Hand-over after the visit to the vehicle builder

The customer builds automated guided vehicles for warehouses and production halls. Each vehicle steers by the speed difference of two fixed wheels, and they want each wheel as a ready unit: an electric drive wheel with its gear unit, motor and brake. They need 400 units a year. It is a middle-priced product: cost counts, but a vehicle stuck in an aisle costs them more.

What it must do:
- Carry 600 kg on a 160 mm wheel.
- Give 1.5 kW from their 48 V three-phase inverter (32 V AC, 40 A, 80 A peak). Full power is for starts and ramps, a few minutes at a time.
- Reach 1.5 m/s. Pull 750 N at the tread, and 1,500 N when starting.
- Hold 1,200 N at the tread with the power off. Staff must be able to free the wheel by hand with no more than 50 N, and the release must survive a 100 N pull.
- Report speed from the wheel's own axis, apart from the motor's speed signal, so that the safety controller can compare them. Their cable ends in a 12-pin M23 plug.
- Bearings good for 10,000 hours at full load.
- A worn wheel must come off in the hall, without opening the gears.

What it must fit:
- A chassis rail 80 mm wide, its lower face 139 mm above the floor. Two rows of three M8 screws, 160 mm apart, at 30 mm pitch across the rail's middle; midway between the rows, two M6, 30 mm apart.
- Beside the rail, the bay is open to 180 mm above the floor.
- At most 470 mm along the axle and 350 mm along the travel. At least 12 mm of floor clearance.
- At most 35 kg, so that two people can fit it.
- M8 lugs on the power leads.

Floors are cleaned wet, so spray reaches everything.

We are a mid-sized drive builder with our own machining, gear cutting, sheet metal and welding. Castings, extrusions, mouldings, heat treatment, electronics and standard parts come from regional suppliers.

## Design

I start with the wheel. 600 kg is 5.9 kN. At 160 mm, 1.5 m/s is 179 rpm, and 750 N at an 80 mm radius is 60 Nm. A four-pole motor at 3,000 rpm gives 1.5 kW with 4.8 Nm. Speed allows a ratio of at most 3,000 / 179 = 16.8; pull, at 95 % gear efficiency, asks for at least 60 / (4.8 × 0.95) = 13.2. I aim between them.

**Where the motor goes**

A motor in line with the wheel saves no length, since wheel, gears, motor and brake still stand in a row, and it covers the axle end where I need the wheel's speed. A motor at right angles would start about 59 mm from the axle, and motor and brake take 233 mm; with the wheel's 80 mm behind, that makes 372 mm of travel length against 350. So the motor lies parallel to the axle and beside it. Its 64 mm radius and the 36.5 mm radius of the encoder's boss need at least 101 mm between the axes.

One gear stage fails: with 13 pinion teeth of only module 1, the wheel gear would be about 194 mm across, larger than the road wheel. Two helical stages of 17:70 and 13:47 give 14.89:1 and put the motor 118.4 mm from the axle at the same height.

The slow stage has module 2 and is 26 mm wide; the fast one has module 1.25 and is 16 mm wide. The slow pinion sees 19.8 Nm / 13.5 mm = 1.47 kN at rated torque. I estimate a flank pressure of 750 MPa, or 1,060 at peak, which is too much for tempered steel over years, so all gears are case-hardened 16MnCr5. Thirteen teeth would be undercut, so that pinion has a positive profile shift and its partner an equal negative one.

**Carrying 600 kg beside the rail**

The wheel must stand outside the rail, so its load overhangs. With the bearing in the case wall, the overhang to the tread's middle would be 56 mm and the bearing would take 12 kN. Instead, a neck on the housing reaches inside the rim. The overhang drops to 32 mm on a span of 77.5 mm, and the bearing takes 5.9 × 109.5 / 77.5 = 8.3 kN.

A ball bearing of that size lasts (27 / 8.3)³ × 10⁶ / (60 × 201) = 2,900 hours. I use tapered rollers, a 30207 at the wheel and a 30205 in the cover, set by a shim. Allowing 10 kN for traction and cornering, the 30207 reaches (51 / 10)^(10/3) × 10⁶ / (60 × 201) = 19,000 hours. The shaft is 42CrMo4; the wheel load bends it with 188 Nm on 35 mm under the wheel bearing and 125 Nm on 30 mm at the gear's shoulder, or 45 and 47 MPa. Doubled for cornering and gear forces, and times 2.5 for notches, 47 becomes 235 MPa, against about 450 that the steel bears in rotating bending.

A flange with several screws would hold the wheel, but a 1:10 taper centres it and needs one nut. At 140 Nm the M20 × 1.5 nut pulls 35 kN. With friction of 0.12 the seat holds about 370 Nm against a 134 Nm peak, and the key is a reserve. Two M8 threads in the web draw the wheel off. The core is ductile iron, and a polyurethane rubber tread is poured onto its grooved rim.

Housing and cover are cast iron. At 400 a year a sand pattern pays and a die does not; it asks for draft and machining stock. Two dowels align the bearing seats, so their holes are reamed in the set-up that bores those seats. The load tips the case about its wheel-side edge with 5.9 kN × 41 mm = 241 Nm. Even if the far pair of chassis screws held this alone, they would share 241 / 0.068 = 3.5 kN, which is little for two M8 that bear 21 kN each in class 8.8.

**Motor and brake**

I choose an induction motor, bought as stator and rotor. A magnet motor would run cooler for its size but costs more. The body is extruded 6063, so cooling grooves and tie-screw ports come free with the section. The stator is shrunk in by 0.18 mm. Aluminium outgrows it by 103 × 11 × 10⁻⁶ × 100 = 0.11 mm at 120 °C, so the grip stays. The shields are turned from 6061, since a casting tool saves little on round parts. A Hall board in the rear shield reads a magnet ring for motor speed.

Holding 1,200 N needs 96 Nm at the wheel but only 6.4 Nm at the motor, so the spring brake goes on the motor's far end. Seven springs of 49 N on two linings give 7 × 49 × 2 × 0.033 × 0.36 = 8.1 Nm. The price is that the brake holds through the gears: a broken tooth loses it, and the vehicle could roll into somebody. Before release, the tooth roots of both stages must be worked out for peak torque and repeated brake stops, with the margin due to a brake's load path, and if they fall short, the gears widened and the housing deepened to take them.

To release it by hand, a lever tilts a steel stirrup on the edge of its two tabs, which draws two bolts and the armature. The springs resist with about 377 N. The bolts' washers bear 13 mm from the rocking edge and the lever's tip is 119 mm from it, so the hand needs 377 × 13 / 119 = 41 N there. It springs back, so somebody has to hold it.

**Cables, oil and assembly**

Three 16 mm² leads run from M8 studs on a phenolic block through a rubber grommet to splices on the winding. Two signal cables share the grommet. The encoder sits on a stub of the wheel shaft behind the cover, held by a thin stainless gimbal that gives with the shaft's runout. No cable crosses a moving joint.

Lip seals close the wheel shaft, the stub and the motor shaft. All go in from outside, and the wheel seal needs only the wheel and its key off. A level plug sets 0.24 litres of oil.

Gears and shafts go into the housing together. The cover is fitted dry, shimmed, then closed on sealant. The finished motor slides into mesh, and its four screws are driven from the wheel side, two of them through grooves in the housing. Terminals, brake, wheel and encoder follow. The brake gap is set at three sleeves, reached by springing open a dust band.

**Check against the brief**

- Load, 600 kg: met in the bearings, shaft and chassis screws as worked above; the wheel core, the housing's neck and the tread's bond and wear are to be tested.
- Power, 1.5 kW at 48 V: to be tested. 32 V × 40 A × √3 is 2.2 kVA, so efficiency times power factor must reach 0.68. The motor has no fan, and the inverter must cut back by the winding sensor.
- Speed: met, 1.69 m/s.
- Pull: met at 849 N rated, if the power test confirms 4.8 Nm at 40 A. The 1,500 N for starting is not met yet: the peak of about 1,700 N depends on the motor giving 9.6 Nm at 80 A, which is to be tested, and on the gear teeth, whose roots are still to be worked out for peak torque.
- Holding: not met yet. The brake's torque is enough, 1,490 N, and about 1,410 N when the brake gap has worn to 0.45 mm, but the gear teeth that pass it on are still to be worked out.
- Hand release: met by calculation only at the lever's tip, 41 N. Friction isn't in that sum, and a grip more than 21 mm in from the tip needs over 50 N, so the lever must become longer, with a thicker neck; 41 mm are free along the travel. A 100 N pull puts about 465 MPa in the lever's 4.7 mm neck, which tempered 42CrMo4 carries, as it yields at about 900; the stirrup and its weld are to be tested.
- Wheel speed signal: met, from the wheel shaft through an M23 socket. The socket points up and ends 44 mm below the top of the bay, so a straight plug has no room. The customer has to be asked whether theirs is angled; if not, the encoder needs an angled socket that faces the brake, where a straight plug has room.
- Bearings, 10,000 hours: met by calculation for straight running. The lowest is the intermediate shaft's 6203 beside the slow pinion, (9.56 / 1.2)³ × 10⁶ / (60 × 729) = 11,600 hours at constant full torque. Turns add a side force, which the customer has to give so that the lives can be worked out with it.
- Wheel change: met, one nut and no oil lost.
- Rail, screws and lugs: met, with the top face 80 + 59 = 139 mm up, six M8 at 160 by 30 mm, two M6 30 mm apart midway, and M8 studs. The motor's rim stands 5 mm above the rail's face, beside the rail.
- Size: met, about 425 mm along the axle, 309 along the travel, 160 high, with 16 mm under the motor, which leaves 4 mm for the tread's wear and its squeeze under load.
- Mass: about 30 kg as an estimate, to be weighed.
- Wet cleaning: not met yet; the power terminals have no cover, and spray can bridge them. Before release, the block needs a sealed cover, and the whole unit is then to be tested under spray. Still to be worked out are the cover's seal on the round motor body, since water that creeps under the block reaches stud heads only 2 mm from the metal, and its sealed entries for the three leads to the grommet and the vehicle's own three, whose diameter the customer has to give.
- Cost: not costed; castings, bought parts and our own hours are still to be priced for 400 a year.

One more weak spot: some cover and motor screws lie only 6.5 to 6.9 mm from the cover's rim. Dowels and the motor's spigot take the shear there, but the M8 threads have only about 6.5 − 4 = 2.5 mm of wall on the outside, which is to be tried at full tightening torque.

The model still has the gears, the housing and the lever at their present size, and no cover over the power terminals.

design.py (build123d, millimetres) builds the pieces and their assembly, and ends with product, the parts list, where each made piece names the folder of its shop programs. Its other words: bodies: what moves as one, the first standing still; joins: how the copies of a body hold; joints: a tree, each at 0 in the pose drawn; stops: copies that meet at the end of a range; couples: gears, screws, belts and cables; followers: pushed along until they touch; rolls: how it runs on the floor; springs: their two ends; cables: drawn only; order: each copy with the way it comes from, and how far; show: about six seconds of the product at work; stands: false if it is held, hung or bolted down; mounted: what a wall, door or bench holds; along: threaded on before the wire is fixed; part_of: the larger machine; carries: the load of its use; yearly: how many are made in a year; spec: the ratings, loads, sizes and flows of such a product; drives: what moves each axis; tools: tool points with their payload; tolerances: datums, sizes and fits that matter, by piece. Part 1 of 3:

FILE: design.py
"""Drive wheel for guided vehicles: 160 mm wheel, two helical stages, 1.5 kW induction motor, spring brake, wheel encoder.

Pieces are drawn with z along their axis, x along the travel and y up. A station (S_...) is a distance
along the axle from the housing's wheel-side face toward the brake.
"""
import math

from build123d import *


EDGE = 0.5  # lead-in chamfer
DRAFT, CAST_STOCK = 1, 2.5  # the flanks of housing and terminal block lean by the draft
SEAT_FIT, PRESS_FIT, SLIP_FIT = 0.01, 0.03, 0.03  # on the shaft: m5 bearing seat, press fit, sliding fit
CONE_FIT, PINION_FIT, REGISTER_PLAY = 0.02, 0.02, 0.07  # on the shaft: wheel bearing cones, motor pinion, shields in the body
SHRINK_FIT = 0.18  # on the stator, which drops into a body at 200 C: 0.06 of it is left at 120 C, and it lasts to 170 C
RING_FIT = 0.02  # off the bore: N7 seat of the wheel bearing's cup
SEAL_LEAD, SEAL_LEAD_ANGLE, SEAL_SINK = 1.25, 20, 0.5  # DIN 3760 lead onto a seal's track; a seal's back lies just under the face
CENTRE_D = 4  # 60 degree centre holes
RUBBER_FIT, CAP_FIT = 0.2, 0.9  # by which a seal or bush, and the solid rubber dust cap, are larger than their bores
CLEARANCE = {3: 3.4, 4: 4.5, 5: 5.5, 8: 9}
PITCH = {2.5: 0.45, 3: 0.5, 4: 0.7, 5: 0.8, 6: 1, 8: 1.25}

# Gear train, 14.89 : 1
HELIX, PRESSURE_ANGLE, BACKLASH = 15, 20, 0.08
FAST_MODULE, MOTOR_TEETH, LAY_GEAR_TEETH, FAST_SHIFT, FAST_W = 1.25, 17, 70, 0.3, 16
SLOW_MODULE, LAY_PINION_TEETH, OUTPUT_TEETH, SLOW_SHIFT, SLOW_W = 2, 13, 47, 0.35, 26
PINION_OVERHANG = 1
MOTOR_PINION = dict(module=FAST_MODULE, teeth=MOTOR_TEETH, shift=FAST_SHIFT, helix=HELIX)
LAY_GEAR = dict(module=FAST_MODULE, teeth=LAY_GEAR_TEETH, shift=-FAST_SHIFT, helix=-HELIX)
LAY_PINION = dict(module=SLOW_MODULE, teeth=LAY_PINION_TEETH, shift=SLOW_SHIFT, helix=-HELIX)
OUTPUT_GEAR = dict(module=SLOW_MODULE, teeth=OUTPUT_TEETH, shift=-SLOW_SHIFT, helix=HELIX)
LAY_X = SLOW_MODULE * (LAY_PINION_TEETH + OUTPUT_TEETH) / 2 / math.cos(math.radians(HELIX))
MOTOR_X = LAY_X + FAST_MODULE * (MOTOR_TEETH + LAY_GEAR_TEETH) / 2 / math.cos(math.radians(HELIX))

# Bearings (ISO 15, ISO 355) and lip seals (DIN 3760): bore, outside, width
B30207, B30205, B6203, B6204 = (35, 72, 18.25), (25, 52, 16.25), (17, 40, 12), (20, 47, 14)
WHEEL_SEAL, STUB_SEAL, MOTOR_SEAL = (32, 52, 7), (15, 30, 7), (18, 35, 7)  # each goes in from outside, onto a track that no bearing touches
# Room for the cage and a puller's claws behind a cup (DIN 5418): bore, depth
WHEEL_CAGE_ROOM, TAIL_CAGE_ROOM = (65, 3), (45, 3)
# Keys (DIN 6885 A): width, height, length, depth in the shaft, depth in the hub
OUTPUT_KEY, LAY_KEY, BRAKE_KEY = (8, 7, 22, 4, 3.3), (6, 6, 14, 3.5, 2.8), (5, 5, 10, 3, 2.3)
WHEEL_KEY, PINION_KEY = (8, 7, 28, 4, 3.3), (3, 3, 14, 1.8, 1.4)
# Circlips (DIN 471, DIN 472): groove diameter, thickness, groove width
CLIP_10, CLIP_15, CLIP_20, CLIP_47 = (9.6, 1, 1.1), (14.3, 1, 1.1), (19, 1.2, 1.3), (49.5, 1.75, 1.85)

# Wheel
WHEEL_D, WHEEL_W, TREAD_R, CORE_D, RIM_BORE, WHEEL_GAP = 160, 68, 4, 130, 120, 7
HUB_D, HUB_L, WEB_T, WEB_SINK = 58, 37, 10, 22
# The hub sits on a 1 : 10 taper (DIN 1448, 32 x 36) and goes on one way only. The nut's 140 N m give 35 kN and 62 MPa on the seat,
# which holds 370 N m by friction and stays shut under 600 N m of tilt; the key is a reserve
TAPER_D, TAPER_L, TAPER, DRAW_UP = 32, 36, 1 / 10, 2
PULLER_R, PULLER_M, PULLER_ANGLES = 44, 8, (90, 270)  # threads that draw the wheel off
BOND_GROOVES, BOND_GROOVE_W, BOND_GROOVE_DEPTH = (8, 24, 40, 56), 4, 1  # key the tread to the blasted and primed rim
AXLE_Z = WHEEL_D / 2
S_WHEEL = -WHEEL_GAP - WHEEL_W
S_TAPER = S_WHEEL + DRAW_UP
S_TRACK = S_TAPER + TAPER_L

# Housing
BOX_HALF, BOX_T, BOX_END, BOX_CORNER_R = 59, 76, 130, 3
CHANNEL_W, COLLAR_D = 16, 110
RELIEF_X, RELIEF_W, RELIEF_L, RELIEF_DEPTH, RELIEF_R = -17.5, 15, 72, 1, 2.5
CHASSIS_X, CHASSIS_SPAN, CHASSIS_PITCH, CHASSIS_M, CHASSIS_DEPTH = -45, 160, 30, 8, 15
BRACKET_X, BRACKET_M, BRACKET_DEPTH = 35, 6, 10
NOSE_X, NOSE_HALF, NOSE_ROOT = 173, 20, 42
COLLAR_L, NECK_D, NECK_L, LIP_D, AXLE_BOSS_D = 12, 88, 36, 46, 84
FLOOR_T, SLOW_ROOM_D, FAST_ROOM_D, NOSE_WALL, NOSE_ROOM_X = 9, 106, 97, 7, 157
LAY_BOSS_D, LAY_PAD_H, LAY_RELIEF_D, LAY_RELIEF_DEPTH = 54, 4, 33, 1
S_WHEEL_BEARING, S_LAY = -24, 2
S_WHEEL_SEAL = SEAL_SINK - NECK_L
# 0.24 l of ISO VG 220 gear oil stand at the level plug's lower edge; the breather opens at 0.15 bar
LEVEL_PORT, BREATHER_PORT, PORT_SEAT_DEPTH = (125, -12), (125, 22), 2

# Cover
COVER_T, COVER_CORNER_R, COVER_EDGE_R, COVER_SHOULDER_X, COVER_END_X = 14, 28, 2, 146, 180
BOSS_D, BOSS_H = 73, 4
COVER_M, COVER_BORE_D, COVER_BORE_DEPTH, COVER_TAP_DEPTH = 8, 15, 7, 15
COVER_SCREWS = [(x, side * y) for x, y in ((-52, 34.5), (35, 52.5)) for side in (1, -1)]
COVER_NOTCH_ANGLES = (180, 180, 90, 270)
NOSE_SCREWS, NOSE_BORE_DEPTH = [(166, 13), (166, -13)], 5  # button heads lie under the motor and leave 9 of grip
DOWELS, DOWEL_D, DOWEL_L, DOWEL_DEPTH = [(-35, 52.5), (116, -51)], 6, 16, 9
DOWEL_POSITION = 0.03  # zone of each dowel hole, which is reamed in the set-up that bores the bearing seats
PLUG_Y, PLUG_M, PLUG_PITCH, PLUG_SEAT_D, PLUG_SEAT_DEPTH = 47, 12, 1.5, 19, 3  # DIN 908 plugs on DIN 7603 rings
PLATEAU_H, PLATEAU_D, SHIM_T, LAY_PLAY, STUB_LIP_D, PINION_WAY_D = 9, 66, 1, 0.2, 24, 40
JACK_HOLES, JACK_M = [(116, 51), (47, -53.5)], 6  # threads that lift the cover off its sealant; they stand clear of the sealing land
S_COVER_FACE = BOX_T + COVER_T
S_BOSS = S_COVER_FACE + BOSS_H
S_STUB_SEAL = S_BOSS - SEAL_SINK

# Gearbox shafts
AXLE_THREAD, AXLE_PITCH, AXLE_COLLAR_D, AXLE_RELIEF_D, AXLE_RELIEF_W = 20, 1.5, 43, 17.7, 4
AXLE_THREAD_L, WHEEL_NUT_H, WHEEL_WASHER, OUTPUT_SEAT_D = 20, 10, (21, 50, 6), 30
STUB_D, STUB_M, STUB_TAP_DEPTH, S_STUB_END = 12, 5, 13, 128
LAY_SEAT_D, LAY_SHOULDER_D, LAY_SPACER_D = 20, 22, 24
SPACER_D, SPACER_FLANGE_D, SPACER_FLANGE_T = 30, 40, 2
S_SLOW, S_FAST = 17, 46
S_LAY_BEARING = BOX_T - PLATEAU_H
S_TAIL_END = BOX_T + 5
S_TAIL = S_TAIL_END - B30205[2]

# Motor frame
SHIELD_D, SHIELD_T, SHIELD_EDGE, BODY_D, BODY_L = 128, 16, 1, 124, 169
GROOVE_W, GROOVE_DEPTH, GROOVE_STEP, GROOVE_SIDE_START = 2.2, 5, 4, 19.5
GROOVE_ANGLES = [GROOVE_STEP * k for k in range(-2, 3)] + [side * (GROOVE_SIDE_START + GROOVE_STEP * k) for side in (1, -1) for k in range(6)]
TIE_R, TIE_M, TIE_ANGLES, TIE_BORE_D, TIE_BORE_DEPTH = 57, 5, (45, 135, 225, 315), 9, 5.5
TIE_L, TIE_PORT_D = 190, 5.8  # the body's extruded ports are ISO 273 coarse
SHORT_ANGLES, SHORT_TAP_DEPTH = (104, 284), 11
FLANGE_R, FLANGE_M, FLANGE_ANGLES = 57.5, 8, (65, 115, 245, 295)
EARTH_Z, EARTH_M, EARTH_DEPTH = 61, 5, 6
SPIGOT_D, SPIGOT_L, REGISTER_L, EXTRUDED_BORE = 80, 6, 3, 101
O_RING_CORD, O_GROOVE_D, O_GROOVE_W, O_GROOVE_Z = 2, 76.8, 2.7, -4
FRONT_BOSS_D, FRONT_BOSS_END, FRONT_SEAL_Z, FRONT_BEARING_Z, CLIP_WAY_D, SHAFT_WAY_D = 58, 25, 1.5, 7, 31, 24
DRAIN_D, DRAIN_Z = 4, 4  # oil that passes the motor seal runs out below, ahead of the bearing
POCKET_D, POCKET_BORE, POCKET_R, RIB_W, POCKET_DEPTH = 94, 60, 4.5, 10, 12
FRONT_POCKETS, REAR_POCKETS = range(0, 360, 60), (30, 90, 270, 330)
BRAKE_PILOT_D, BRAKE_PILOT_DEPTH, REAR_SEAT_END = 103, 1.5, 12
WAVE_BORE, WAVE_T, WAVES, WAVE_FREE, WAVE_GAP = 33, 0.5, 3, 4, 2.4  # 71 N/mm: 114 N on the bearings cold, 96 N hot
NOTCH_W, NOTCH_DEPTH, NOTCH_X, NOTCH_R = 56, 12, -46, 2.5
WAY_W, WAY_X, GROMMET_SQUEEZE, GROMMET_GRIP = 50, -24, 1.4, 0.9
S_BODY = S_COVER_FACE + SHIELD_T
S_REAR = S_BODY + BODY_L
S_REAR_FACE = S_REAR + SHIELD_T

# Stator, rotor and their shaft
STATOR_D, STATOR_BORE, STACK_L, WINDING_L, AIR_GAP, S_STACK = 103, 61, 120, 15, 0.3, 127
ROTOR_BORE, ROTOR_COLLAR_D, TARGET_BORE, TARGET_D, TARGET_T = 24, 27, 22, 54, 6
PINION_BORE, CLIP_END_L = 10, 3  # the pinion's fit holds 44 N m; a key and a circlip secure it
S_PINION = S_FAST - PINION_OVERHANG
PINION_W = FAST_W + 2 * PINION_OVERHANG
S_MOTOR_SHAFT = S_PINION - CLIP_END_L
S_FRONT_BEARING = S_COVER_FACE + FRONT_BEARING_Z
S_REAR_BEARING = S_REAR + REAR_SEAT_END - WAVE_GAP - B6203[2]

# Speed sensor board
BOARD_D, BOARD_BORE, BOARD_T, BOARD_END_X, BOARD_SPACER_L = 70, 42, 1.6, -8, 3
BOARD_PLUG_X, SENSOR_R, SENSOR_GAP = -28, 24, 2.2
BOARD_SCREW_R, BOARD_ANGLES, BOARD_M, BOARD_HOLE, BOARD_TAP_DEPTH = 30.5, (120, 240), 3, 3.2, 8
S_BOARD = S_REAR - REGISTER_L - BOARD_SPACER_L
S_TARGET = S_BOARD - BOARD_T - SENSOR_GAP - TARGET_T

# Terminal block and leads
BLOCK_L, BLOCK_W, BLOCK_FACE, TOWER_W, TOWER_H, S_BLOCK = 42, 74, 69, 22, 8, 210
STUD_M, STUD_Y, STUD_Z, STUD_FLOOR, STUD_POCKET_AF = 8, 27, 10, 3, 13.2  # the heads stay 2 clear of the body, and each stud has room for the vehicle's lug
STUDS = [(BLOCK_FACE, STUD_Y, STUD_Z), (BLOCK_FACE + TOWER_H, 0, 0), (BLOCK_FACE, -STUD_Y, STUD_Z)]
BLOCK_M, BLOCK_SCREW_Y, BLOCK_SCREW_Z, BLOCK_SPOT_D, BLOCK_SPOT_X = 5, 28, -14.5, 6, -53.5
LEAD_D, LEAD_YS, LUG_T, LUG_L = 9, (18, 0, -18), 2.5, 20
# Each lead runs straight from the grommet into an insulated flag splice on the winding's lead-out, so that it needs no bend inside
LEAD_OUT_X, CONDUCTOR_D, SPLICE_D, SPLICE_L, SPLICE_STEM_D, SPLICE_STEM_L, CRIMP_L = -41, 5, 10, 9, 8, 12, 8
SIGNAL_D, THERMAL_WAY, SPEED_WAY = 3.5, (8, 8.5), (-9, 6)
FERRITE = (4, 16, 14)  # bore, outside, length

# Brake
BRAKE_D, BRAKE_BACK_D, BRAKE_STEP_L, BRAKE_EDGE_R, MAGNET_T, CROWN_D, CROWN_H = 108, 104, 5, 2, 20, 72, 2
BRAKE_SCREW_R, BRAKE_ANGLES, BRAKE_M, CAP_D = 45, (0, 120, 240), 5, 32
BRAKE_LEAD_Z, BRAKE_LEAD_D, BUSH_D, BUSH_L = 7, 5, 7, 24
# With the dust band sprung open, a feeler reaches the gap all round and a 9 mm spanner the three sleeves.
DUST_BAND_T, DUST_BAND_GRIP, DUST_BAND_GAP, DUST_BAND_FREE = 0.5, 0.4, 2, 60  # its ends meet underneath; gap and over-rolling in degrees
WEAR_ROOM = 1.5  # the gap is reset whenever it reaches 0.45, until the disc has worn from 7 to 5.5
SHEET_D, SHEET_BORE, SHEET_T = BRAKE_PILOT_D - 0.3, 44, 1.5
DISC_D, DISC_T, DISC_COLLAR_D, DISC_L, LINING_BORE, LINING_T = 76, 4, 36, 9, 56, 1.5
ARMATURE_D, ARMATURE_BORE, ARMATURE_T, BRAKE_GAP, GUIDE_PLAY = 98, 38, 4.8, 0.2, 0.3
COIL_D, COIL_BORE, COIL_DEPTH = 78, 56, 15
LEAD_SLOT_W, LEAD_SLOT_R, LEAD_SLOT_DEPTH = 8, 48, 12  # open to the pole face: the coil's wires go down it and are potted with the coil
SPRING_R, SPRING_COUNT, SPRING_D, SPRING_POCKET_D, SPRING_DEPTH = 23, 7, 6, 6.5, 14
SPRING_WIRE, SPRING_COILS, SPRING_FREE = 1, 8, 19  # 7 x 49 N on two linings at r 33, friction 0.36, give 8 N m
SLEEVE_M, SLEEVE_PITCH, SLEEVE_BORE, SLEEVE_GRIP, SLEEVE_TAP_DEPTH = 8, 0.75, 5.3, 10, 12
SLEEVE_AF, SLEEVE_HEX_L, SLEEVE_THREAD_L, SLEEVE_RELIEF_D, SLEEVE_RELIEF_DEPTH = 9, 4, 8.5, 8.5, 3.5
SPLINE, BRAKE_HUB_BORE, BRAKE_HUB_L, SPLINE_PLAY = dict(module=1, teeth=28, shift=0, helix=0), 15, 12, 0.1
S_SHEET = S_REAR_FACE - BRAKE_PILOT_DEPTH
S_DISC = S_SHEET + SHEET_T + LINING_T
S_ARMATURE = S_DISC + DISC_T + LINING_T
S_POLE = S_ARMATURE + ARMATURE_T + BRAKE_GAP
S_BRAKE_BACK = S_POLE + MAGNET_T
SLEEVE_L = S_POLE + SLEEVE_GRIP - S_SHEET - SHEET_T
MAGNET_D = BRAKE_D - 2 * DUST_BAND_T

# Hand release
STIRRUP_REACH, STIRRUP_T, STIRRUP_BEND_R, STIRRUP_FACET, BAND_W, BAND_Z = 58.5, 3, 2.5, 30, 12, -9
TAB_W, TAB_END, TAB_HOLE, TAB_CORNER_R, PULL_Y, PULL_M = 17, 37, 4.6, 3, 44, 4
LEVER_D, LEVER_AF, LEVER_L, LEVER_HEX_L, LEVER_M, LEVER_THREAD_L = 7.8, 8, 55, 15, 6, 9
LEVER_BOSS_D, LEVER_BOSS_L, LEVER_SPIGOT_D, LEVER_RELIEF_D, LEVER_RELIEF_W = 10, 6, 8, 4.7, 1.5
PULL_HOLE, RELEASE_PLAY, RETURN_DEPTH, RETURN_WIRE, RETURN_COILS, RETURN_FREE = 4.2, 1, 6, 0.6, 7, 19
RELEASE_ANGLE, HAND_NEWTONS = 5.4, 100  # 41 N at the tip release the brake; the rest goes into the stop

# Wheel encoder
ENCODER_D, ENCODER_L, ENCODER_HUB_D, SOCKET_Z, SOCKET_Y, SOCKET_W, SOCKET_GRID = 58, 34, 17, 21, 30.5, 25, 19.8
SOCKET_FLANGE_T, SOCKET_D, SOCKET_H = 2.5, 23, 25.5
LID_SCREW_R, LID_ANGLES, LID_SINK, LID_EDGE_R, LID_OFFSET = 25, (30, 150, 270), 3, 1.5, 7
LID_SCREW_ANGLES, LID_HOLE_ANGLES = ([angle + side * LID_OFFSET for angle in LID_ANGLES] for side in (1, -1))
ARM_T, ARM_BEND_R, ARM_H, ARM_W, ARM_LEG_X, ARM_END_X, ARM_SCREW_R, ARM_M, ARM_TAP_DEPTH = 0.3, 1.2, 10, 18, 27.5, 36, 32.5, 3, 7
ARM_RING_Z, ARM_SPARE_D, ARM_SPARE_Y = 5, 2.5, 5.5
# The arm is a gimbal: its free ring gives along the axle (under 50 N/mm), one pair of legs gives in x and the other in y
ARM_RING_D, ARM_BORE, ARM_TAB_W, ARM_LEG_Y, ARM_END_Y, ARM_CASE_R = 38, 30, 10, 20.5, 29, 25
BOSS_HOLES = [(r, a) for r in (ARM_SCREW_R, 24) for a in (0, 90, 180, 270)]
S_ENCODER = S_BOSS + ARM_H

UP = (Align.CENTER, Align.CENTER, Align.MIN)
DOWN = (Align.CENTER, Align.CENTER, Align.MAX)


# Sketches and features that several pieces use

def polar(radius, angle):
    return radius * math.cos(math.radians(angle)), radius * math.sin(math.radians(angle))


def around(radius, angles, z=0):
    return [(*polar(radius, angle), z) for angle in angles]


def outline(corners, plane=Plane.XY):
    """A polygon; a third number rounds that corner."""
    with BuildSketch(plane) as sketch:
        with BuildLine():
            Polyline(*[corner[:2] for corner in corners], close=True)
        make_face()
        for x, y, radius in (corner for corner in corners if len(corner) > 2):
            fillet(sketch.vertices().sort_by_distance((x, y, 0))[0], radius)
    return sketch.sketch


def half_section(outside, inside=None):
    """The section to revolve, between two contours of (diameter, z) that both run toward +z."""
    inside = inside or [(0, outside[0][1]), (0, outside[-1][1])]
    return outline([(d / 2, *rest) for d, *rest in outside + inside[::-1]], Plane.XZ)


def steps(start, rows, origin=0, bore=False, edge=EDGE, track=None):
    """The contour of a shaft or bore through rows of (diameter, end), with its free edges chamfered; the diameter track has a seal's lead."""
    contour, way = [], 1 if bore else -1
    for k, (d, end) in enumerate(rows):
        for z, neighbour, inward in ((start, k - 1, 1), (end, k + 1, -1)):
            size = min(edge, way * (rows[neighbour][0] - d) / 4) if 0 <= neighbour < len(rows) else edge
            rise, run = (SEAL_LEAD, SEAL_LEAD / math.tan(math.radians(SEAL_LEAD_ANGLE))) if d == track else (size, size)
            corner = [(d + 2 * way * rise, z - origin), (d, z - origin + inward * run)] if size > 0.1 else [(d, z - origin)]
            contour += corner[::inward]
        start = end
    return contour


def stepped_bore(start, rows):
    """The contour of a bore through rows of (diameter, end), with a lead-in at its two mouths."""
    chamfered = steps(start, rows, bore=True)
    return chamfered[:2] + steps(start, rows, bore=True, edge=0)[1:-1] + chamfered[-2:]


def annulus(outside, bore, z=0):
    with BuildSketch(Plane.XY.offset(z)) as sketch:
        Circle(outside / 2)
        Circle(bore / 2, mode=Mode.SUBTRACT)
    return sketch.sketch


def disc(d, x, z):
    with BuildSketch(Plane.XY.offset(z)) as sketch, Locations((x, 0)):
        Circle(d / 2)
    return sketch.sketch


def hexagon(across_flats, plane=Plane.XY):
    with BuildSketch(plane) as sketch:
        RegularPolygon(across_flats / 2, 6, major_radius=False)
    return sketch.sketch


def turned(outside, inside=None):
    with BuildPart() as piece:
        revolve(half_section(outside, inside), Axis.Z)
    return piece.part


def ring(bore, outside, thickness):
    with BuildPart() as piece:
        extrude(annulus(outside, bore), thickness)
    return piece.part


def tapped_hole(d, depth, pitch=None):
    """A blind thread at each location, drilled two pitches deeper."""
    pitch = pitch or PITCH[d]
    Cylinder(d / 2, depth, align=DOWN, mode=Mode.SUBTRACT)
    Cylinder((d - pitch) / 2, depth + 2 * pitch, align=DOWN, mode=Mode.SUBTRACT)


def seat(d, depth, edge=EDGE):
    """A flat-bottomed bore with a lead-in at each location."""
    add(turned([(d, -depth), (d, -edge), (d + 2 * edge, 0)]), mode=Mode.SUBTRACT)


def centre_holes(start=None, end=None):
    for z, turn in ((start, 180), (end, 0)):
        if z is not None:
            with Locations(Location((0, 0, z), (turn, 0, 0))):
                Cone(0, CENTRE_D / 2, CENTRE_D / 2 / math.tan(math.radians(30)), align=DOWN, mode=Mode.SUBTRACT)


def key_seat(key, shaft_d, z):
    """The floor of a shaft's keyway, facing +x."""
    with BuildSketch(Plane((shaft_d / 2 - key[3], 0, z), (0, 0, 1), (1, 0, 0))) as sketch:
        SlotOverall(key[2], key[0])
    return sketch.sketch


def keyway(key, bore, z=0):
    half, top = key[0] / 2, bore / 2 + key[4]
    return outline([(0, -half), (top, -half), (top, half), (0, half)], Plane.XY.offset(z))


def pitch_d(gear):
    return gear["module"] * gear["teeth"] / math.cos(math.radians(gear["helix"]))


def tip_d(gear):
    return pitch_d(gear) + 2 * gear["module"] * (1 + gear["shift"])


def root_d(gear):
    return tip_d(gear) - 4.5 * gear["module"]


def lead(gear):
    return math.pi * pitch_d(gear) / math.tan(math.radians(gear["helix"]))


def half_tooth(gear, d, backlash=BACKLASH):
    """Half the angle that an involute tooth takes at the diameter d."""
    normal = math.radians(PRESSURE_ANGLE)
    across = math.atan(math.tan(normal) / math.cos(math.radians(gear["helix"])))
    there = math.acos(min(1, pitch_d(gear) * math.cos(across) / d))
    at_pitch = (math.pi / 2 + 2 * gear["shift"] * math.tan(normal)) / gear["teeth"] - backlash / pitch_d(gear)
    return math.degrees(at_pitch + math.tan(across) - across - math.tan(there) + there)


def toothed(gear, z, turn=0):
    """A gear's section at z, with a tooth at the angle turn."""
    ds = [root_d(gear) + (tip_d(gear) - root_d(gear)) * k / 5 for k in range(6)]
    step = 360 / gear["teeth"]
    with BuildSketch(Plane.XY.offset(z)) as sketch:
        with BuildLine():
            for middle in (turn + step * k for k in range(gear["teeth"])):
                rising = [polar(d / 2, middle - half_tooth(gear, d)) for d in ds]
                falling = [polar(d / 2, middle + half_tooth(gear, d)) for d in reversed(ds)]
                Spline(*rising)
                ThreePointArc(rising[-1], polar(ds[-1] / 2, middle), falling[0])
                Spline(*falling)
                ThreePointArc(falling[-1], polar(ds[0] / 2, middle + step / 2), polar(ds[0] / 2, middle + step - half_tooth(gear, ds[0])))
        make_face()
    return sketch.sketch


def helical_teeth(gear, start, end, middle):
    """Teeth from start to end; at z = middle one of them points along +x."""
    twist = 360 / lead(gear)
    face = toothed(gear, start, twist * (start - middle)).face()
    return Solid.extrude_linear_with_rotation(face, (0, 0, start), (0, 0, end - start), twist * (end - start))


# Wheel

def taper_d(station):
    return TAPER_D - TAPER * (S_TRACK - station)


S_WHEEL_KEY = S_TAPER + TAPER_L / 2
WHEEL_SEAT_D = taper_d(S_WHEEL_KEY)
CORE_BORE = [(taper_d(S_WHEEL + z) + 2 * mouth, z) for z, mouth in ((0, EDGE), (EDGE, 0), (HUB_L - EDGE, 0), (HUB_L, EDGE))]
BOND_ROOT_D = CORE_D - 2 * BOND_GROOVE_DEPTH
CORE_RIM = [(CORE_D, 0), *[point for z in BOND_GROOVES for point in ((CORE_D, z), (BOND_ROOT_D, z), (BOND_ROOT_D, z + BOND_GROOVE_W), (CORE_D, z + BOND_GROOVE_W))],
            (CORE_D, WHEEL_W)]
TREAD = [(WHEEL_D, 0, TREAD_R), (WHEEL_D, WHEEL_W, TREAD_R)]


def core_recesses(stock=0):
    """The cast recesses on the outer and the inner side of the web, from hub to rim."""
    web_end = WEB_SINK + WEB_T
    return ([(HUB_D, -stock), (HUB_D + 1, WEB_SINK, 4), (RIM_BORE - 2, WEB_SINK, 4), (RIM_BORE, -stock)],
            [(HUB_D, HUB_L + stock), (HUB_D + 1, web_end, 3), (RIM_BORE - 2, web_end, 4), (RIM_BORE, WHEEL_W + stock)])


def make_wheel_core():
    outer, inner = core_recesses()
    with BuildPart() as core:
        revolve(half_section(outer + CORE_RIM + inner[::-1], CORE_BORE), Axis.Z)
        extrude(keyway(WHEEL_KEY, WHEEL_SEAT_D), HUB_L, mode=Mode.SUBTRACT)
        with Locations(*around(PULLER_R, PULLER_ANGLES, WEB_SINK + WEB_T)):
            Hole(PULLER_M / 2, WEB_T)
    return core.part


def make_tread():
    with BuildPart() as tread:
        revolve(half_section(TREAD, CORE_RIM), Axis.Z)
    return tread.part


# Gearbox

FLANGE_SCREWS = [(MOTOR_X + x, y) for x, y, _ in around(FLANGE_R, FLANGE_ANGLES)]
CHASSIS_HOLES = [(CHASSIS_X + row * CHASSIS_SPAN, BOX_T / 2 + k * CHASSIS_PITCH) for row in (0, 1) for k in (-1, 0, 1)]
BRACKET_HOLES = [(BRACKET_X, (BOX_T + side * CHASSIS_PITCH) / 2) for side in (1, -1)]
PLUGS = [(0, PLUG_Y), (0, -PLUG_Y)]
INNER_BOSSES = [(0, AXLE_BOSS_D), (LAY_X, LAY_BOSS_D)]
PAD_EDGES = [(-BOX_HALF, 1), (BOX_END, -1)]
S_LAY_BOSS = S_LAY + B6203[2]
S_PARTING = BOX_T + CAST_STOCK


def housing_outline():
    """The casting at its parting; the channels let a key reach the motor's screws."""
    top, r = BOX_HALF + CAST_STOCK + 2, BOX_CORNER_R
    channel_x, channel_y = FLANGE_SCREWS[1]
    with BuildSketch(Plane.XY.offset(S_PARTING)) as sketch:
        add(outline([(-BOX_HALF, -BOX_HALF, r), (BOX_END, -BOX_HALF, r), (BOX_END, -NOSE_ROOT, r), (NOSE_X, -NOSE_HALF, 8),
                     (NOSE_X, NOSE_HALF, 8), (BOX_END, NOSE_ROOT, r), (BOX_END, top, r), (-BOX_HALF, top, r)]))
        with Locations((channel_x, channel_y + CHANNEL_W), (channel_x, -channel_y - CHANNEL_W)):
            SlotCenterToCenter(2 * CHANNEL_W, CHANNEL_W, rotation=90, mode=Mode.SUBTRACT)
        fillet([v for v in sketch.vertices() if abs(v.X - channel_x) < CHANNEL_W and abs(v.Y) > BOX_HALF - 1], r)
    return sketch.sketch


def gear_room():
    wide, narrow = NOSE_ROOT - NOSE_WALL, NOSE_HALF
    with BuildSketch(Plane.XY.offset(S_PARTING)) as sketch:
        Circle(SLOW_ROOM_D / 2)
        with Locations((LAY_X, 0)):
            Circle(FAST_ROOM_D / 2)
        add(outline([(LAY_X, -wide), (BOX_END - 2, -wide), (NOSE_ROOM_X, -narrow), (NOSE_ROOM_X, narrow), (BOX_END - 2, wide), (LAY_X, wide)]))
        fillet([v for v in sketch.vertices() if abs(v.Y) > 1], 10)
    return sketch.sketch


def housing_outside():
    with BuildPart() as outside:
        extrude(housing_outline(), -S_PARTING)
        draft(outside.faces().filter_by(Plane.XY, reverse=True), Plane.XY.offset(S_PARTING), -DRAFT)
        fillet(outside.edges().group_by(Axis.Z)[0], 1.5)
        extrude(disc(COLLAR_D, 0, 0), -COLLAR_L, taper=2 * DRAFT)
        extrude(disc(NECK_D, 0, -COLLAR_L), COLLAR_L - NECK_L - CAST_STOCK, taper=2 * DRAFT)
        fillet([e for e in outside.edges() if e.is_closed and e.center().Z < -1], 3)
        extrude(disc(LAY_BOSS_D, LAY_X, 0), -LAY_PAD_H, taper=30)
    return outside.part


def housing_hollow():
    with BuildPart() as hollow:
        extrude(gear_room(), FLOOR_T - S_PARTING)
        draft(hollow.faces().filter_by(Plane.XY, reverse=True), Plane.XY.offset(S_PARTING), -DRAFT)
        fillet(hollow.edges().group_by(Axis.Z)[0], 3)
        for x, d in INNER_BOSSES:
            with Locations((x, 0, 0)):
                add(turned([(d + 9, FLOOR_T - 1), (d + 9, FLOOR_T), (d + 1, FLOOR_T, 3), (d, S_LAY_BOSS + CAST_STOCK)]), mode=Mode.SUBTRACT)
    return hollow.part


CUP_SEAT_D = B30207[1] - RING_FIT
S_SEAL_FLOOR, S_CAGE_FLOOR = S_WHEEL_SEAL + WHEEL_SEAL[2], S_WHEEL_BEARING - WHEEL_CAGE_ROOM[1]
AXLE_BORE = [(WHEEL_SEAL[1], S_SEAL_FLOOR), (LIP_D, S_CAGE_FLOOR), (WHEEL_CAGE_ROOM[0], S_WHEEL_BEARING), (CUP_SEAT_D, S_LAY_BOSS)]
OIL_PORTS = [LEVEL_PORT, BREATHER_PORT]


def make_housing():
    with BuildPart() as housing:
        add(housing_outside())
        add(housing_hollow(), mode=Mode.SUBTRACT)
        split(bisect_by=Plane.XY.offset(BOX_T), keep=Keep.BOTTOM)
        split(bisect_by=Plane.XY.offset(-NECK_L), keep=Keep.TOP)
        top = Plane((0, BOX_HALF, 0), (1, 0, 0), (0, 1, 0))
        split(bisect_by=top, keep=Keep.BOTTOM)
        for x, inward in PAD_EDGES:
            with BuildSketch(Plane.XY.offset(S_PARTING)), Locations((x, BOX_HALF)):
                Rectangle(2 * BOX_CORNER_R, 2 * BOX_CORNER_R)
                with Locations((inward * BOX_CORNER_R, -BOX_CORNER_R)):
                    Circle(BOX_CORNER_R + 0.01, mode=Mode.SUBTRACT)
            extrude(amount=S_PARTING + 0.2, dir=(inward * math.tan(math.radians(DRAFT)), 0, -1), mode=Mode.SUBTRACT)
        for x, d in INNER_BOSSES:
            extrude(disc(d + 2, x, S_LAY_BOSS), CAST_STOCK, mode=Mode.SUBTRACT)
        revolve(half_section(stepped_bore(-NECK_L, AXLE_BORE)), Axis.Z, mode=Mode.SUBTRACT)
        with Locations(*[Location((x, y, 0), (180, 0, 0)) for x, y in OIL_PORTS]):
            CounterBoreHole(PLUG_M / 2, PLUG_SEAT_D / 2, PORT_SEAT_DEPTH, FLOOR_T + 1)
        with Locations((LAY_X, 0, S_LAY_BOSS)):
            seat(*B6203[1:])
            Hole(LAY_RELIEF_D / 2, B6203[2] + LAY_RELIEF_DEPTH)
        with BuildSketch(top), Locations((RELIEF_X, 0)):
            RectangleRounded(RELIEF_W, 2 * RELIEF_L, RELIEF_R)
        extrude(amount=-RELIEF_DEPTH, mode=Mode.SUBTRACT)
        with Locations(top), Locations(*[(x, -z) for x, z in CHASSIS_HOLES]):
            tapped_hole(CHASSIS_M, CHASSIS_DEPTH)
        with Locations(top), Locations(*[(x, -z) for x, z in BRACKET_HOLES]):
            tapped_hole(BRACKET_M, BRACKET_DEPTH)
        with Locations(*[(x, y, BOX_T) for x, y in COVER_SCREWS + NOSE_SCREWS]):
            tapped_hole(COVER_M, COVER_TAP_DEPTH)
        with Locations(*[(x, y, BOX_T) for x, y in DOWELS]):
            Hole(DOWEL_D / 2, DOWEL_DEPTH + 1)
    return housing.part


# The tail cup slides in its H7 seat, so that it lifts out when the shim behind it is changed.
COVER_AXLE_BORE = [(B30205[1], S_TAIL_END + SHIM_T - BOX_T), (TAIL_CAGE_ROOM[0], S_TAIL_END + TAIL_CAGE_ROOM[1] - BOX_T),
                   (STUB_LIP_D, S_STUB_SEAL - STUB_SEAL[2] - BOX_T), (STUB_SEAL[1], COVER_T + BOSS_H)]
DOWEL_SLIP_D = DOWEL_D + SLIP_FIT  # the dowels stay in the housing
LAY_SEAT_DEPTH = B6203[2] + LAY_PLAY
SPIGOT_DEPTH = SPIGOT_L + 0.5


def cover_outline():
    end_half = BOX_HALF - (COVER_END_X - COVER_SHOULDER_X)
    upper = [(COVER_END_X, end_half, 40), (COVER_SHOULDER_X, BOX_HALF, 8), (-BOX_HALF, BOX_HALF, COVER_CORNER_R)]
    return outline(upper + [(x, -y, r) for x, y, r in reversed(upper)])


def plateau_outline():
    with BuildSketch() as sketch, Locations((LAY_X / 2, 0)):
        SlotCenterToCenter(LAY_X, PLATEAU_D)
    return sketch.sketch


def make_cover():
    with BuildPart() as cover:
        extrude(cover_outline(), COVER_T)
        fillet(cover.edges().group_by(Axis.Z)[-1], COVER_EDGE_R)
        extrude(disc(BOSS_D, 0, COVER_T), BOSS_H)
        fillet(cover.edges().group_by(Axis.Z)[-1], COVER_EDGE_R)
        extrude(plateau_outline(), -PLATEAU_H)
        revolve(half_section(stepped_bore(-PLATEAU_H, COVER_AXLE_BORE)), Axis.Z, mode=Mode.SUBTRACT)
        with Locations(Location((LAY_X, 0, -PLATEAU_H), (180, 0, 0))):
            seat(B6203[1], LAY_SEAT_DEPTH)
            Hole(LAY_RELIEF_D / 2, LAY_SEAT_DEPTH + LAY_RELIEF_DEPTH)
        with Locations((0, 0, COVER_T)):
            with Locations((MOTOR_X, 0)):
                seat(SPIGOT_D, SPIGOT_DEPTH, 2 * EDGE)
                Hole(PINION_WAY_D / 2, COVER_T)
            for screws, depth in ((COVER_SCREWS, COVER_BORE_DEPTH), (NOSE_SCREWS, NOSE_BORE_DEPTH)):
                with Locations(*screws):
                    CounterBoreHole(CLEARANCE[COVER_M] / 2, COVER_BORE_D / 2, depth, COVER_T)
            with Locations(*[Location(at, angle) for at, angle in zip(COVER_SCREWS, COVER_NOTCH_ANGLES)]):
                Box(COVER_BORE_D, COVER_BORE_D, COVER_BORE_DEPTH, align=(Align.MIN, Align.CENTER, Align.MAX), mode=Mode.SUBTRACT)
            with Locations(*FLANGE_SCREWS):
                Hole(CLEARANCE[FLANGE_M] / 2, COVER_T)
            with Locations(*DOWELS):
                Hole(DOWEL_SLIP_D / 2, COVER_T)
            with Locations(*JACK_HOLES):
                Hole(JACK_M / 2, COVER_T)
            with Locations(*PLUGS):
                CounterBoreHole(PLUG_M / 2, PLUG_SEAT_D / 2, PLUG_SEAT_DEPTH, COVER_T)
        with Locations(*[(*polar(r, a), COVER_T + BOSS_H) for r, a in BOSS_HOLES]):
            tapped_hole(ARM_M, ARM_TAP_DEPTH)
    return cover.part


S_AXLE_END = S_TAPER - AXLE_THREAD_L
WHEEL_TAPER = [(taper_d(S_TAPER + EDGE), S_TAPER + EDGE), (TAPER_D, S_TRACK)]  # it also leads the wheel seal onto its track
OUTPUT_SHAFT = [(AXLE_RELIEF_D, S_AXLE_END), (AXLE_THREAD, S_AXLE_END + 1), (AXLE_THREAD, S_TAPER), (taper_d(S_TAPER) - 2 * EDGE, S_TAPER), *WHEEL_TAPER] + steps(S_TRACK, [
    (WHEEL_SEAL[0], S_WHEEL_BEARING - 1), (B30207[0] + CONE_FIT, S_WHEEL_BEARING + B30207[2]),
    (AXLE_COLLAR_D, S_SLOW), (OUTPUT_SEAT_D + PRESS_FIT, S_SLOW + SLOW_W - EDGE), (B30205[0] + CONE_FIT, S_TAIL_END - 1),
    (STUB_SEAL[0], S_BOSS + 4), (STUB_D - SLIP_FIT, S_STUB_END)], track=STUB_SEAL[0])[2:]
S_OUTPUT_KEY = S_SLOW + SLOW_W / 2
OUTPUT_KEYWAYS = [(WHEEL_KEY, WHEEL_SEAT_D, S_WHEEL_KEY), (OUTPUT_KEY, OUTPUT_SEAT_D, S_OUTPUT_KEY)]


def make_output_shaft():
    with BuildPart() as shaft:
        revolve(half_section(OUTPUT_SHAFT), Axis.Z)
        extrude(annulus(AXLE_THREAD, AXLE_RELIEF_D, S_TAPER), -AXLE_RELIEF_W, mode=Mode.SUBTRACT)
        for key, d, z in OUTPUT_KEYWAYS:
            extrude(key_seat(key, d, z), key[1], mode=Mode.SUBTRACT)
        centre_holes(S_AXLE_END)
        with Locations((0, 0, S_STUB_END)):
            tapped_hole(STUB_M, STUB_TAP_DEPTH)
    return shaft.part


def keyed_gear(gear, width, bore, key):
    with BuildPart() as wheel:
        add(helical_teeth(gear, 0, width, width / 2))
        revolve(half_section(steps(0, [(bore, width)], bore=True)), Axis.Z, mode=Mode.SUBTRACT)
        extrude(keyway(key, bore), width, mode=Mode.SUBTRACT)
    return wheel.part


def make_output_gear():
    return keyed_gear(OUTPUT_GEAR, SLOW_W, OUTPUT_SEAT_D, OUTPUT_KEY)


def make_lay_gear():
    return keyed_gear(LAY_GEAR, FAST_W, LAY_SEAT_D, LAY_KEY)


LAY_TEETH = (S_SLOW - PINION_OVERHANG - S_LAY, S_FAST - S_LAY)
LAY_KEY_Z = S_FAST + FAST_W / 2 - S_LAY


def lay_shaft_contour(pinion_d):
    journal = B6203[0] + SEAT_FIT
    return steps(S_LAY, [(journal, S_LAY_BOSS), (LAY_SHOULDER_D, S_SLOW - PINION_OVERHANG), (pinion_d, S_FAST),
                         (LAY_SEAT_D + PRESS_FIT, S_FAST + FAST_W - 0.2), (journal, S_LAY_BEARING + B6203[2])], origin=S_LAY)


def make_pinion_shaft():
    with BuildPart() as shaft:
        revolve(half_section(lay_shaft_contour(LAY_SHOULDER_D + 0.2)), Axis.Z)
        add(helical_teeth(LAY_PINION, *LAY_TEETH, S_SLOW + SLOW_W / 2 - S_LAY))
        extrude(key_seat(LAY_KEY, LAY_SEAT_D, LAY_KEY_Z), LAY_KEY[1], mode=Mode.SUBTRACT)
        centre_holes(0, S_LAY_BEARING + B6203[2] - S_LAY)
    return shaft.part


def make_motor_pinion():
    return keyed_gear(MOTOR_PINION, PINION_W, PINION_BORE, PINION_KEY)


SPACER_L, LAY_SPACER_L = S_TAIL - S_SLOW - SLOW_W, S_LAY_BEARING - S_FAST - FAST_W
OUTPUT_SPACER = (steps(0, [(SPACER_FLANGE_D, SPACER_FLANGE_T), (SPACER_D, SPACER_L)], edge=0.3),
                 steps(0, [(B30205[0] + 0.1, SPACER_L)], bore=True, edge=0.3))
LAY_SPACER = (steps(0, [(LAY_SPACER_D, LAY_SPACER_L)], edge=0.3), steps(0, [(B6203[0] + 0.1, LAY_SPACER_L)], bore=True, edge=0.3))


def make_output_spacer():
    return turned(*OUTPUT_SPACER)


def make_lay_spacer():
    return turned(*LAY_SPACER)


# Motor

FRONT_SHIELD = (
    steps(-SPIGOT_L, [(SPIGOT_D - SLIP_FIT, 0), (SHIELD_D, SHIELD_T), (STATOR_D - REGISTER_PLAY, SHIELD_T + REGISTER_L), (FRONT_BOSS_D, FRONT_BOSS_END)], edge=SHIELD_EDGE),
    steps(-SPIGOT_L, [(MOTOR_SEAL[1], FRONT_SEAL_Z), (CLIP_WAY_D, FRONT_BEARING_Z), (B6204[1], FRONT_BOSS_END)], bore=True))
REAR_SHIELD = (
    steps(-REGISTER_L, [(STATOR_D - REGISTER_PLAY, 0), (SHIELD_D, SHIELD_T)], edge=SHIELD_EDGE),
    steps(-REGISTER_L, [(B6203[1], REAR_SEAT_END), (SHAFT_WAY_D, SHIELD_T - BRAKE_PILOT_DEPTH), (BRAKE_PILOT_D, SHIELD_T)], bore=True, edge=0.3))
BODY_BORE = steps(0, [(STATOR_D, REGISTER_L + 1), (EXTRUDED_BORE, S_STACK - S_BODY), (STATOR_D, BODY_L)], bore=True)
BLOCK_SCREWS = [(side * BLOCK_SCREW_Y, S_BLOCK + BLOCK_SCREW_Z - S_BODY) for side in (1, -1)]


def rib_pockets(angles, z):
    """Pockets of 60 degrees between a shield's ribs."""
    with BuildSketch() as pocket:
        add(annulus(POCKET_D, POCKET_BORE))
        add(outline([(RIB_W, 0)] + [(RIB_W + x, y) for x, y, _ in around(POCKET_D, (-30, 30))]), mode=Mode.INTERSECT)
        fillet([v for v in pocket.vertices() if abs(v.Y) > 1], POCKET_R)
    with BuildSketch(Plane.XY.offset(z)) as sketch:
        for angle in angles:
            add(pocket.sketch, rotation=angle)
    return sketch.sketch


def make_front_shield():
    with BuildPart() as shield:
        revolve(half_section(*FRONT_SHIELD), Axis.Z)
        extrude(annulus(SPIGOT_D, O_GROOVE_D, O_GROOVE_Z), O_GROOVE_W, mode=Mode.SUBTRACT)
        extrude(disc(CLIP_47[0], 0, FRONT_BEARING_Z + B6204[2]), CLIP_47[2], mode=Mode.SUBTRACT)
        extrude(rib_pockets(FRONT_POCKETS, SHIELD_T + REGISTER_L), -POCKET_DEPTH, mode=Mode.SUBTRACT)
        with Locations(Location((0, -SHIELD_D / 2, DRAIN_Z), (90, 0, 0))):
            Hole(DRAIN_D / 2, (SHIELD_D - CLIP_WAY_D) / 2 + 1)
        with Locations(*around(FLANGE_R, FLANGE_ANGLES, SHIELD_T)):
            Hole(FLANGE_M / 2, SHIELD_T)
        with Locations(*around(TIE_R, TIE_ANGLES, SHIELD_T)):
            Hole(TIE_M / 2, SHIELD_T)
    return shield.part


def cable_way():
    """The grommet's notch and the narrower way behind it."""
    upper = [(WAY_X, WAY_W / 2, 5), (NOTCH_X, WAY_W / 2), (NOTCH_X, NOTCH_W / 2, NOTCH_R), (-SHIELD_D / 2 - 8, NOTCH_W / 2, 5)]
    return outline(upper + [(x, -y, *r) for x, y, *r in reversed(upper)], Plane.XY.offset(NOTCH_DEPTH))


def make_rear_shield():
    with BuildPart() as shield:
        revolve(half_section(*REAR_SHIELD), Axis.Z)
        extrude(rib_pockets(REAR_POCKETS, -REGISTER_L), POCKET_DEPTH, mode=Mode.SUBTRACT)
        extrude(cable_way(), -NOTCH_DEPTH - REGISTER_L, mode=Mode.SUBTRACT)
        with Locations(*around(TIE_R, TIE_ANGLES + SHORT_ANGLES, SHIELD_T)):
            CounterBoreHole(CLEARANCE[TIE_M] / 2, TIE_BORE_D / 2, TIE_BORE_DEPTH, SHIELD_T)
        with Locations(*around(BRAKE_SCREW_R, BRAKE_ANGLES, SHIELD_T)):
            Hole(BRAKE_M / 2, SHIELD_T + REGISTER_L)
        with Locations(*[Location(at, (180, 0, 0)) for at in around(BOARD_SCREW_R, BOARD_ANGLES, -REGISTER_L)]):
            tapped_hole(BOARD_M, BOARD_TAP_DEPTH)
    return shield.part


def body_section():
    """The extrusion: cooling grooves above and below, smooth flanks, four ports for the tie screws."""
    with BuildSketch() as sketch:
        add(annulus(BODY_D, EXTRUDED_BORE))
        with Locations(*[Rot(0, 0, middle + angle) * Pos(BODY_D / 2, 0) for middle in (90, 270) for angle in GROOVE_ANGLES]):
            SlotOverall(2 * GROOVE_DEPTH, GROOVE_W, mode=Mode.SUBTRACT)
        with Locations(*around(TIE_R, TIE_ANGLES)):
            Circle(TIE_PORT_D / 2, mode=Mode.SUBTRACT)
    return sketch.sketch


def make_motor_body():
    with BuildPart() as body:
        extrude(body_section(), BODY_L)
        revolve(half_section(BODY_BORE), Axis.Z, mode=Mode.SUBTRACT)
        with Locations(*around(TIE_R, SHORT_ANGLES, BODY_L)):
            tapped_hole(TIE_M, SHORT_TAP_DEPTH)
        with Locations(Location((-BODY_D / 2, 0, EARTH_Z), (0, -90, 0))):
            tapped_hole(EARTH_M, EARTH_DEPTH)
        with Locations(*[Location((BLOCK_SPOT_X, y, z), (0, -90, 0)) for y, z in BLOCK_SCREWS]):
            Cylinder(BLOCK_SPOT_D / 2, BLOCK_SPOT_D, align=UP, mode=Mode.SUBTRACT)
            Hole(BLOCK_M / 2, 3 * BLOCK_M)
    return body.part


S_BRAKE_HUB = S_SHEET + SHEET_T
MOTOR_SHAFT = steps(S_MOTOR_SHAFT, [
    (PINION_BORE + PINION_FIT, S_PINION + PINION_W), (MOTOR_SEAL[0], S_FRONT_BEARING - CLIP_END_L - EDGE), (B6204[0] + SEAT_FIT, S_FRONT_BEARING + B6204[2]),
    (ROTOR_COLLAR_D, S_STACK), (ROTOR_BORE + PRESS_FIT, S_TARGET), (TARGET_BORE - SLIP_FIT, S_REAR_BEARING), (B6203[0] + SEAT_FIT, S_BRAKE_HUB),
    (BRAKE_HUB_BORE + SEAT_FIT, S_BRAKE_HUB + BRAKE_HUB_L + CLIP_END_L)], origin=S_MOTOR_SHAFT, track=MOTOR_SEAL[0])
MOTOR_GROOVES = [(CLIP_10, PINION_BORE, CLIP_END_L - CLIP_10[2]), (CLIP_20, B6204[0], S_FRONT_BEARING - CLIP_20[2] - S_MOTOR_SHAFT),
                 (CLIP_15, BRAKE_HUB_BORE, S_BRAKE_HUB + BRAKE_HUB_L - S_MOTOR_SHAFT)]
PINION_KEY_Z, BRAKE_KEY_Z = CLIP_END_L + PINION_W / 2, S_BRAKE_HUB + BRAKE_HUB_L / 2 - S_MOTOR_SHAFT
MOTOR_KEYWAYS = [(PINION_KEY, PINION_BORE, PINION_KEY_Z), (BRAKE_KEY, BRAKE_HUB_BORE, BRAKE_KEY_Z)]


def make_motor_shaft():
    with BuildPart() as shaft:
        revolve(half_section(MOTOR_SHAFT), Axis.Z)
        for clip, d, z in MOTOR_GROOVES:
            extrude(annulus(d + 1, clip[0], z), clip[2], mode=Mode.SUBTRACT)
        for key, d, z in MOTOR_KEYWAYS:
            extrude(key_seat(key, d, z), key[1], mode=Mode.SUBTRACT)
        centre_holes(0, MOTOR_SHAFT[-1][1])
    return shaft.part


def board_outline():
    with BuildSketch() as sketch:
        add(annulus(BOARD_D, BOARD_BORE))
        split(bisect_by=Plane.YZ.offset(BOARD_END_X), keep=Keep.BOTTOM)
    return sketch.sketch


def make_sensor_board():
    with BuildPart() as board:
        extrude(board_outline(), BOARD_T)
        with Locations(*around(BOARD_SCREW_R, BOARD_ANGLES, BOARD_T)):
            Hole(BOARD_HOLE / 2)
    return board.part


def flank(x, y=0, z=0):
    """A plane on the motor's terminal side, x from its axis, facing outward."""
    return Plane((-x, y, z), (0, 0, 1), (-1, 0, 0))


def block_body():
    with BuildPart() as block:
        for face, width, height in ((BLOCK_FACE, BLOCK_W, BLOCK_FACE / 3), (BLOCK_FACE + TOWER_H, TOWER_W, TOWER_H)):
            with BuildSketch(flank(face - height)):
                Rectangle(BLOCK_L - (2 if width == TOWER_W else 0), width)
            extrude(amount=height, taper=DRAFT)
    return block.part

def block_holes():
    """Hexagon pockets that keep the studs from turning, and the holes of studs and screws."""
    with BuildPart() as holes:
        for face, y, z in STUDS:
            loft([hexagon(STUD_POCKET_AF, flank(face - STUD_FLOOR, y, z)), hexagon(STUD_POCKET_AF + 0.6, flank(face - 20, y, z))])
            with Locations(flank(face, y, z)):
                Cone(STUD_M / 2 + 0.3, STUD_M / 2 + 0.2, STUD_FLOOR, align=DOWN)
        with Locations(*[flank(BLOCK_FACE, side * BLOCK_SCREW_Y, BLOCK_SCREW_Z) for side in (1, -1)]):
            Cone(CLEARANCE[BLOCK_M] / 2 + 0.3, CLEARANCE[BLOCK_M] / 2, 18, align=DOWN)
    return holes.part


def make_terminal_block():
    with BuildPart() as block:
        add(block_body())
        Cylinder(BODY_D / 2, 2 * BLOCK_L, mode=Mode.SUBTRACT)
        add(block_holes(), mode=Mode.SUBTRACT)
    return block.part


GROMMET_HOLES = [(y, NOTCH_DEPTH / 2, LEAD_D) for y in LEAD_YS] + [(*way, SIGNAL_D) for way in (THERMAL_WAY, SPEED_WAY)]


def make_grommet():
    """Drawn into the rear shield, which squeezes it against the body; its holes grip the cables."""
    height = NOTCH_DEPTH + GROMMET_SQUEEZE
    with BuildPart() as grommet:
        extrude(outline([(-SHIELD_D, -NOTCH_W / 2), (NOTCH_X, -NOTCH_W / 2, NOTCH_R), (NOTCH_X, NOTCH_W / 2, NOTCH_R), (-SHIELD_D, NOTCH_W / 2)]), height)
        Cylinder(SHIELD_D / 2 - SHIELD_EDGE, height, align=UP, mode=Mode.INTERSECT)
        for y, z, d in GROMMET_HOLES:
            with Locations(flank(SHIELD_D / 2, y, z)):
                Hole(GROMMET_GRIP * d / 2)
    return grommet.part


# Brake

MAGNET_BODY = (
    steps(0, [(MAGNET_D, MAGNET_T - BRAKE_STEP_L)], edge=0.3)
    + [(BRAKE_BACK_D, MAGNET_T - BRAKE_STEP_L), (BRAKE_BACK_D, MAGNET_T, BRAKE_EDGE_R), (CROWN_D, MAGNET_T), (CROWN_D - 2 * CROWN_H, MAGNET_T + CROWN_H)],
    steps(0, [(CAP_D, MAGNET_T + CROWN_H)], bore=True, edge=0.3))
SPRING_ANGLES = [360 * k / SPRING_COUNT for k in range(SPRING_COUNT)]
PULLS = [(0, PULL_Y), (0, -PULL_Y)]
SPRING_L = SPRING_DEPTH + BRAKE_GAP
RETURN_L = RETURN_DEPTH + BRAKE_GAP + ARMATURE_T + RELEASE_PLAY


def make_magnet_body():
    with BuildPart() as magnet:
        revolve(half_section(*MAGNET_BODY), Axis.Z)
        extrude(annulus(COIL_D, COIL_BORE), COIL_DEPTH, mode=Mode.SUBTRACT)
        with BuildSketch():
            SlotCenterPoint((-COIL_D / 2, 0), (LEAD_SLOT_W / 2 - LEAD_SLOT_R, 0), LEAD_SLOT_W)
        extrude(amount=LEAD_SLOT_DEPTH, mode=Mode.SUBTRACT)
        with Locations(Rot(180, 0, 0)):
            with Locations(*around(SPRING_R, SPRING_ANGLES)):
                Hole(SPRING_POCKET_D / 2, SPRING_DEPTH)
            with Locations(*around(BRAKE_SCREW_R, BRAKE_ANGLES)):
                tapped_hole(SLEEVE_M, SLEEVE_TAP_DEPTH, SLEEVE_PITCH)
                CounterBoreHole(CLEARANCE[BRAKE_M] / 2, SLEEVE_RELIEF_D / 2, SLEEVE_RELIEF_DEPTH, MAGNET_T)
            with Locations(*PULLS):
                CounterBoreHole(PULL_HOLE / 2, SPRING_POCKET_D / 2, RETURN_DEPTH, MAGNET_T)
        with Locations(flank(MAGNET_D / 2, 0, BRAKE_LEAD_Z)):
            Hole(BUSH_D / 2, MAGNET_D / 2 - LEAD_SLOT_R + LEAD_SLOT_W / 2)
    return magnet.part


DUST_BAND_R, DUST_BAND_W = (MAGNET_D - DUST_BAND_GRIP) / 2, S_BRAKE_BACK - BRAKE_STEP_L - S_REAR_FACE
BUSH_WAY_D, BUSH_WAY_Z = BUSH_D + 1, S_POLE + BRAKE_LEAD_Z - WEAR_ROOM / 2 - S_REAR_FACE


def make_dust_band():
    """Spring strip that grips the magnet and stands against the rear shield; the coil's lead keeps it captive."""
    with BuildPart() as band:
        with BuildSketch(Plane.YZ), Locations((-DUST_BAND_R, 0)):
            Rectangle(DUST_BAND_T, DUST_BAND_W, align=(Align.MAX, Align.MIN))
        revolve(axis=Axis((0, 0, 0), (0, 0, -1)), revolution_arc=360 - DUST_BAND_GAP)
        with BuildSketch(flank(BRAKE_D / 2, 0, BUSH_WAY_Z)):
            SlotCenterToCenter(WEAR_ROOM, BUSH_WAY_D)
        extrude(amount=-4 * DUST_BAND_T, mode=Mode.SUBTRACT)
    return band.part


def make_armature():
    with BuildPart() as armature:
        with BuildSketch():
            add(annulus(ARMATURE_D, ARMATURE_BORE))
            with PolarLocations(BRAKE_SCREW_R + SLEEVE_M / 2, len(BRAKE_ANGLES)):
                SlotCenterToCenter(SLEEVE_M, SLEEVE_M + GUIDE_PLAY, mode=Mode.SUBTRACT)
            with PolarLocations(PULL_Y + SLEEVE_M / 2, len(PULLS), 90):
                SlotCenterToCenter(SLEEVE_M, SPRING_POCKET_D, mode=Mode.SUBTRACT)
        extrude(amount=ARMATURE_T)
    return armature.part


def make_friction_sheet():
    with BuildPart() as sheet:
        extrude(annulus(SHEET_D, SHEET_BORE), SHEET_T)
        with Locations(*around(BRAKE_SCREW_R, BRAKE_ANGLES, SHEET_T)):
            Hole(SLEEVE_BORE / 2)
    return sheet.part


SLEEVE = (steps(0, [(SLEEVE_AF + 1.5, SLEEVE_HEX_L), (SLEEVE_M, SLEEVE_L)], edge=0.4), [(SLEEVE_BORE, 0), (SLEEVE_BORE, SLEEVE_L)])


def make_adjusting_sleeve():
    with BuildPart() as sleeve:
        revolve(half_section(*SLEEVE), Axis.Z)
        extrude(hexagon(SLEEVE_AF), SLEEVE_L, mode=Mode.INTERSECT)
    return sleeve.part


def make_brake_spring():
    return ring(SPRING_D - 2 * SPRING_WIRE, SPRING_D, SPRING_L)


def make_return_spring():
    return ring(SPRING_D - 2 * RETURN_WIRE, SPRING_D, RETURN_L)
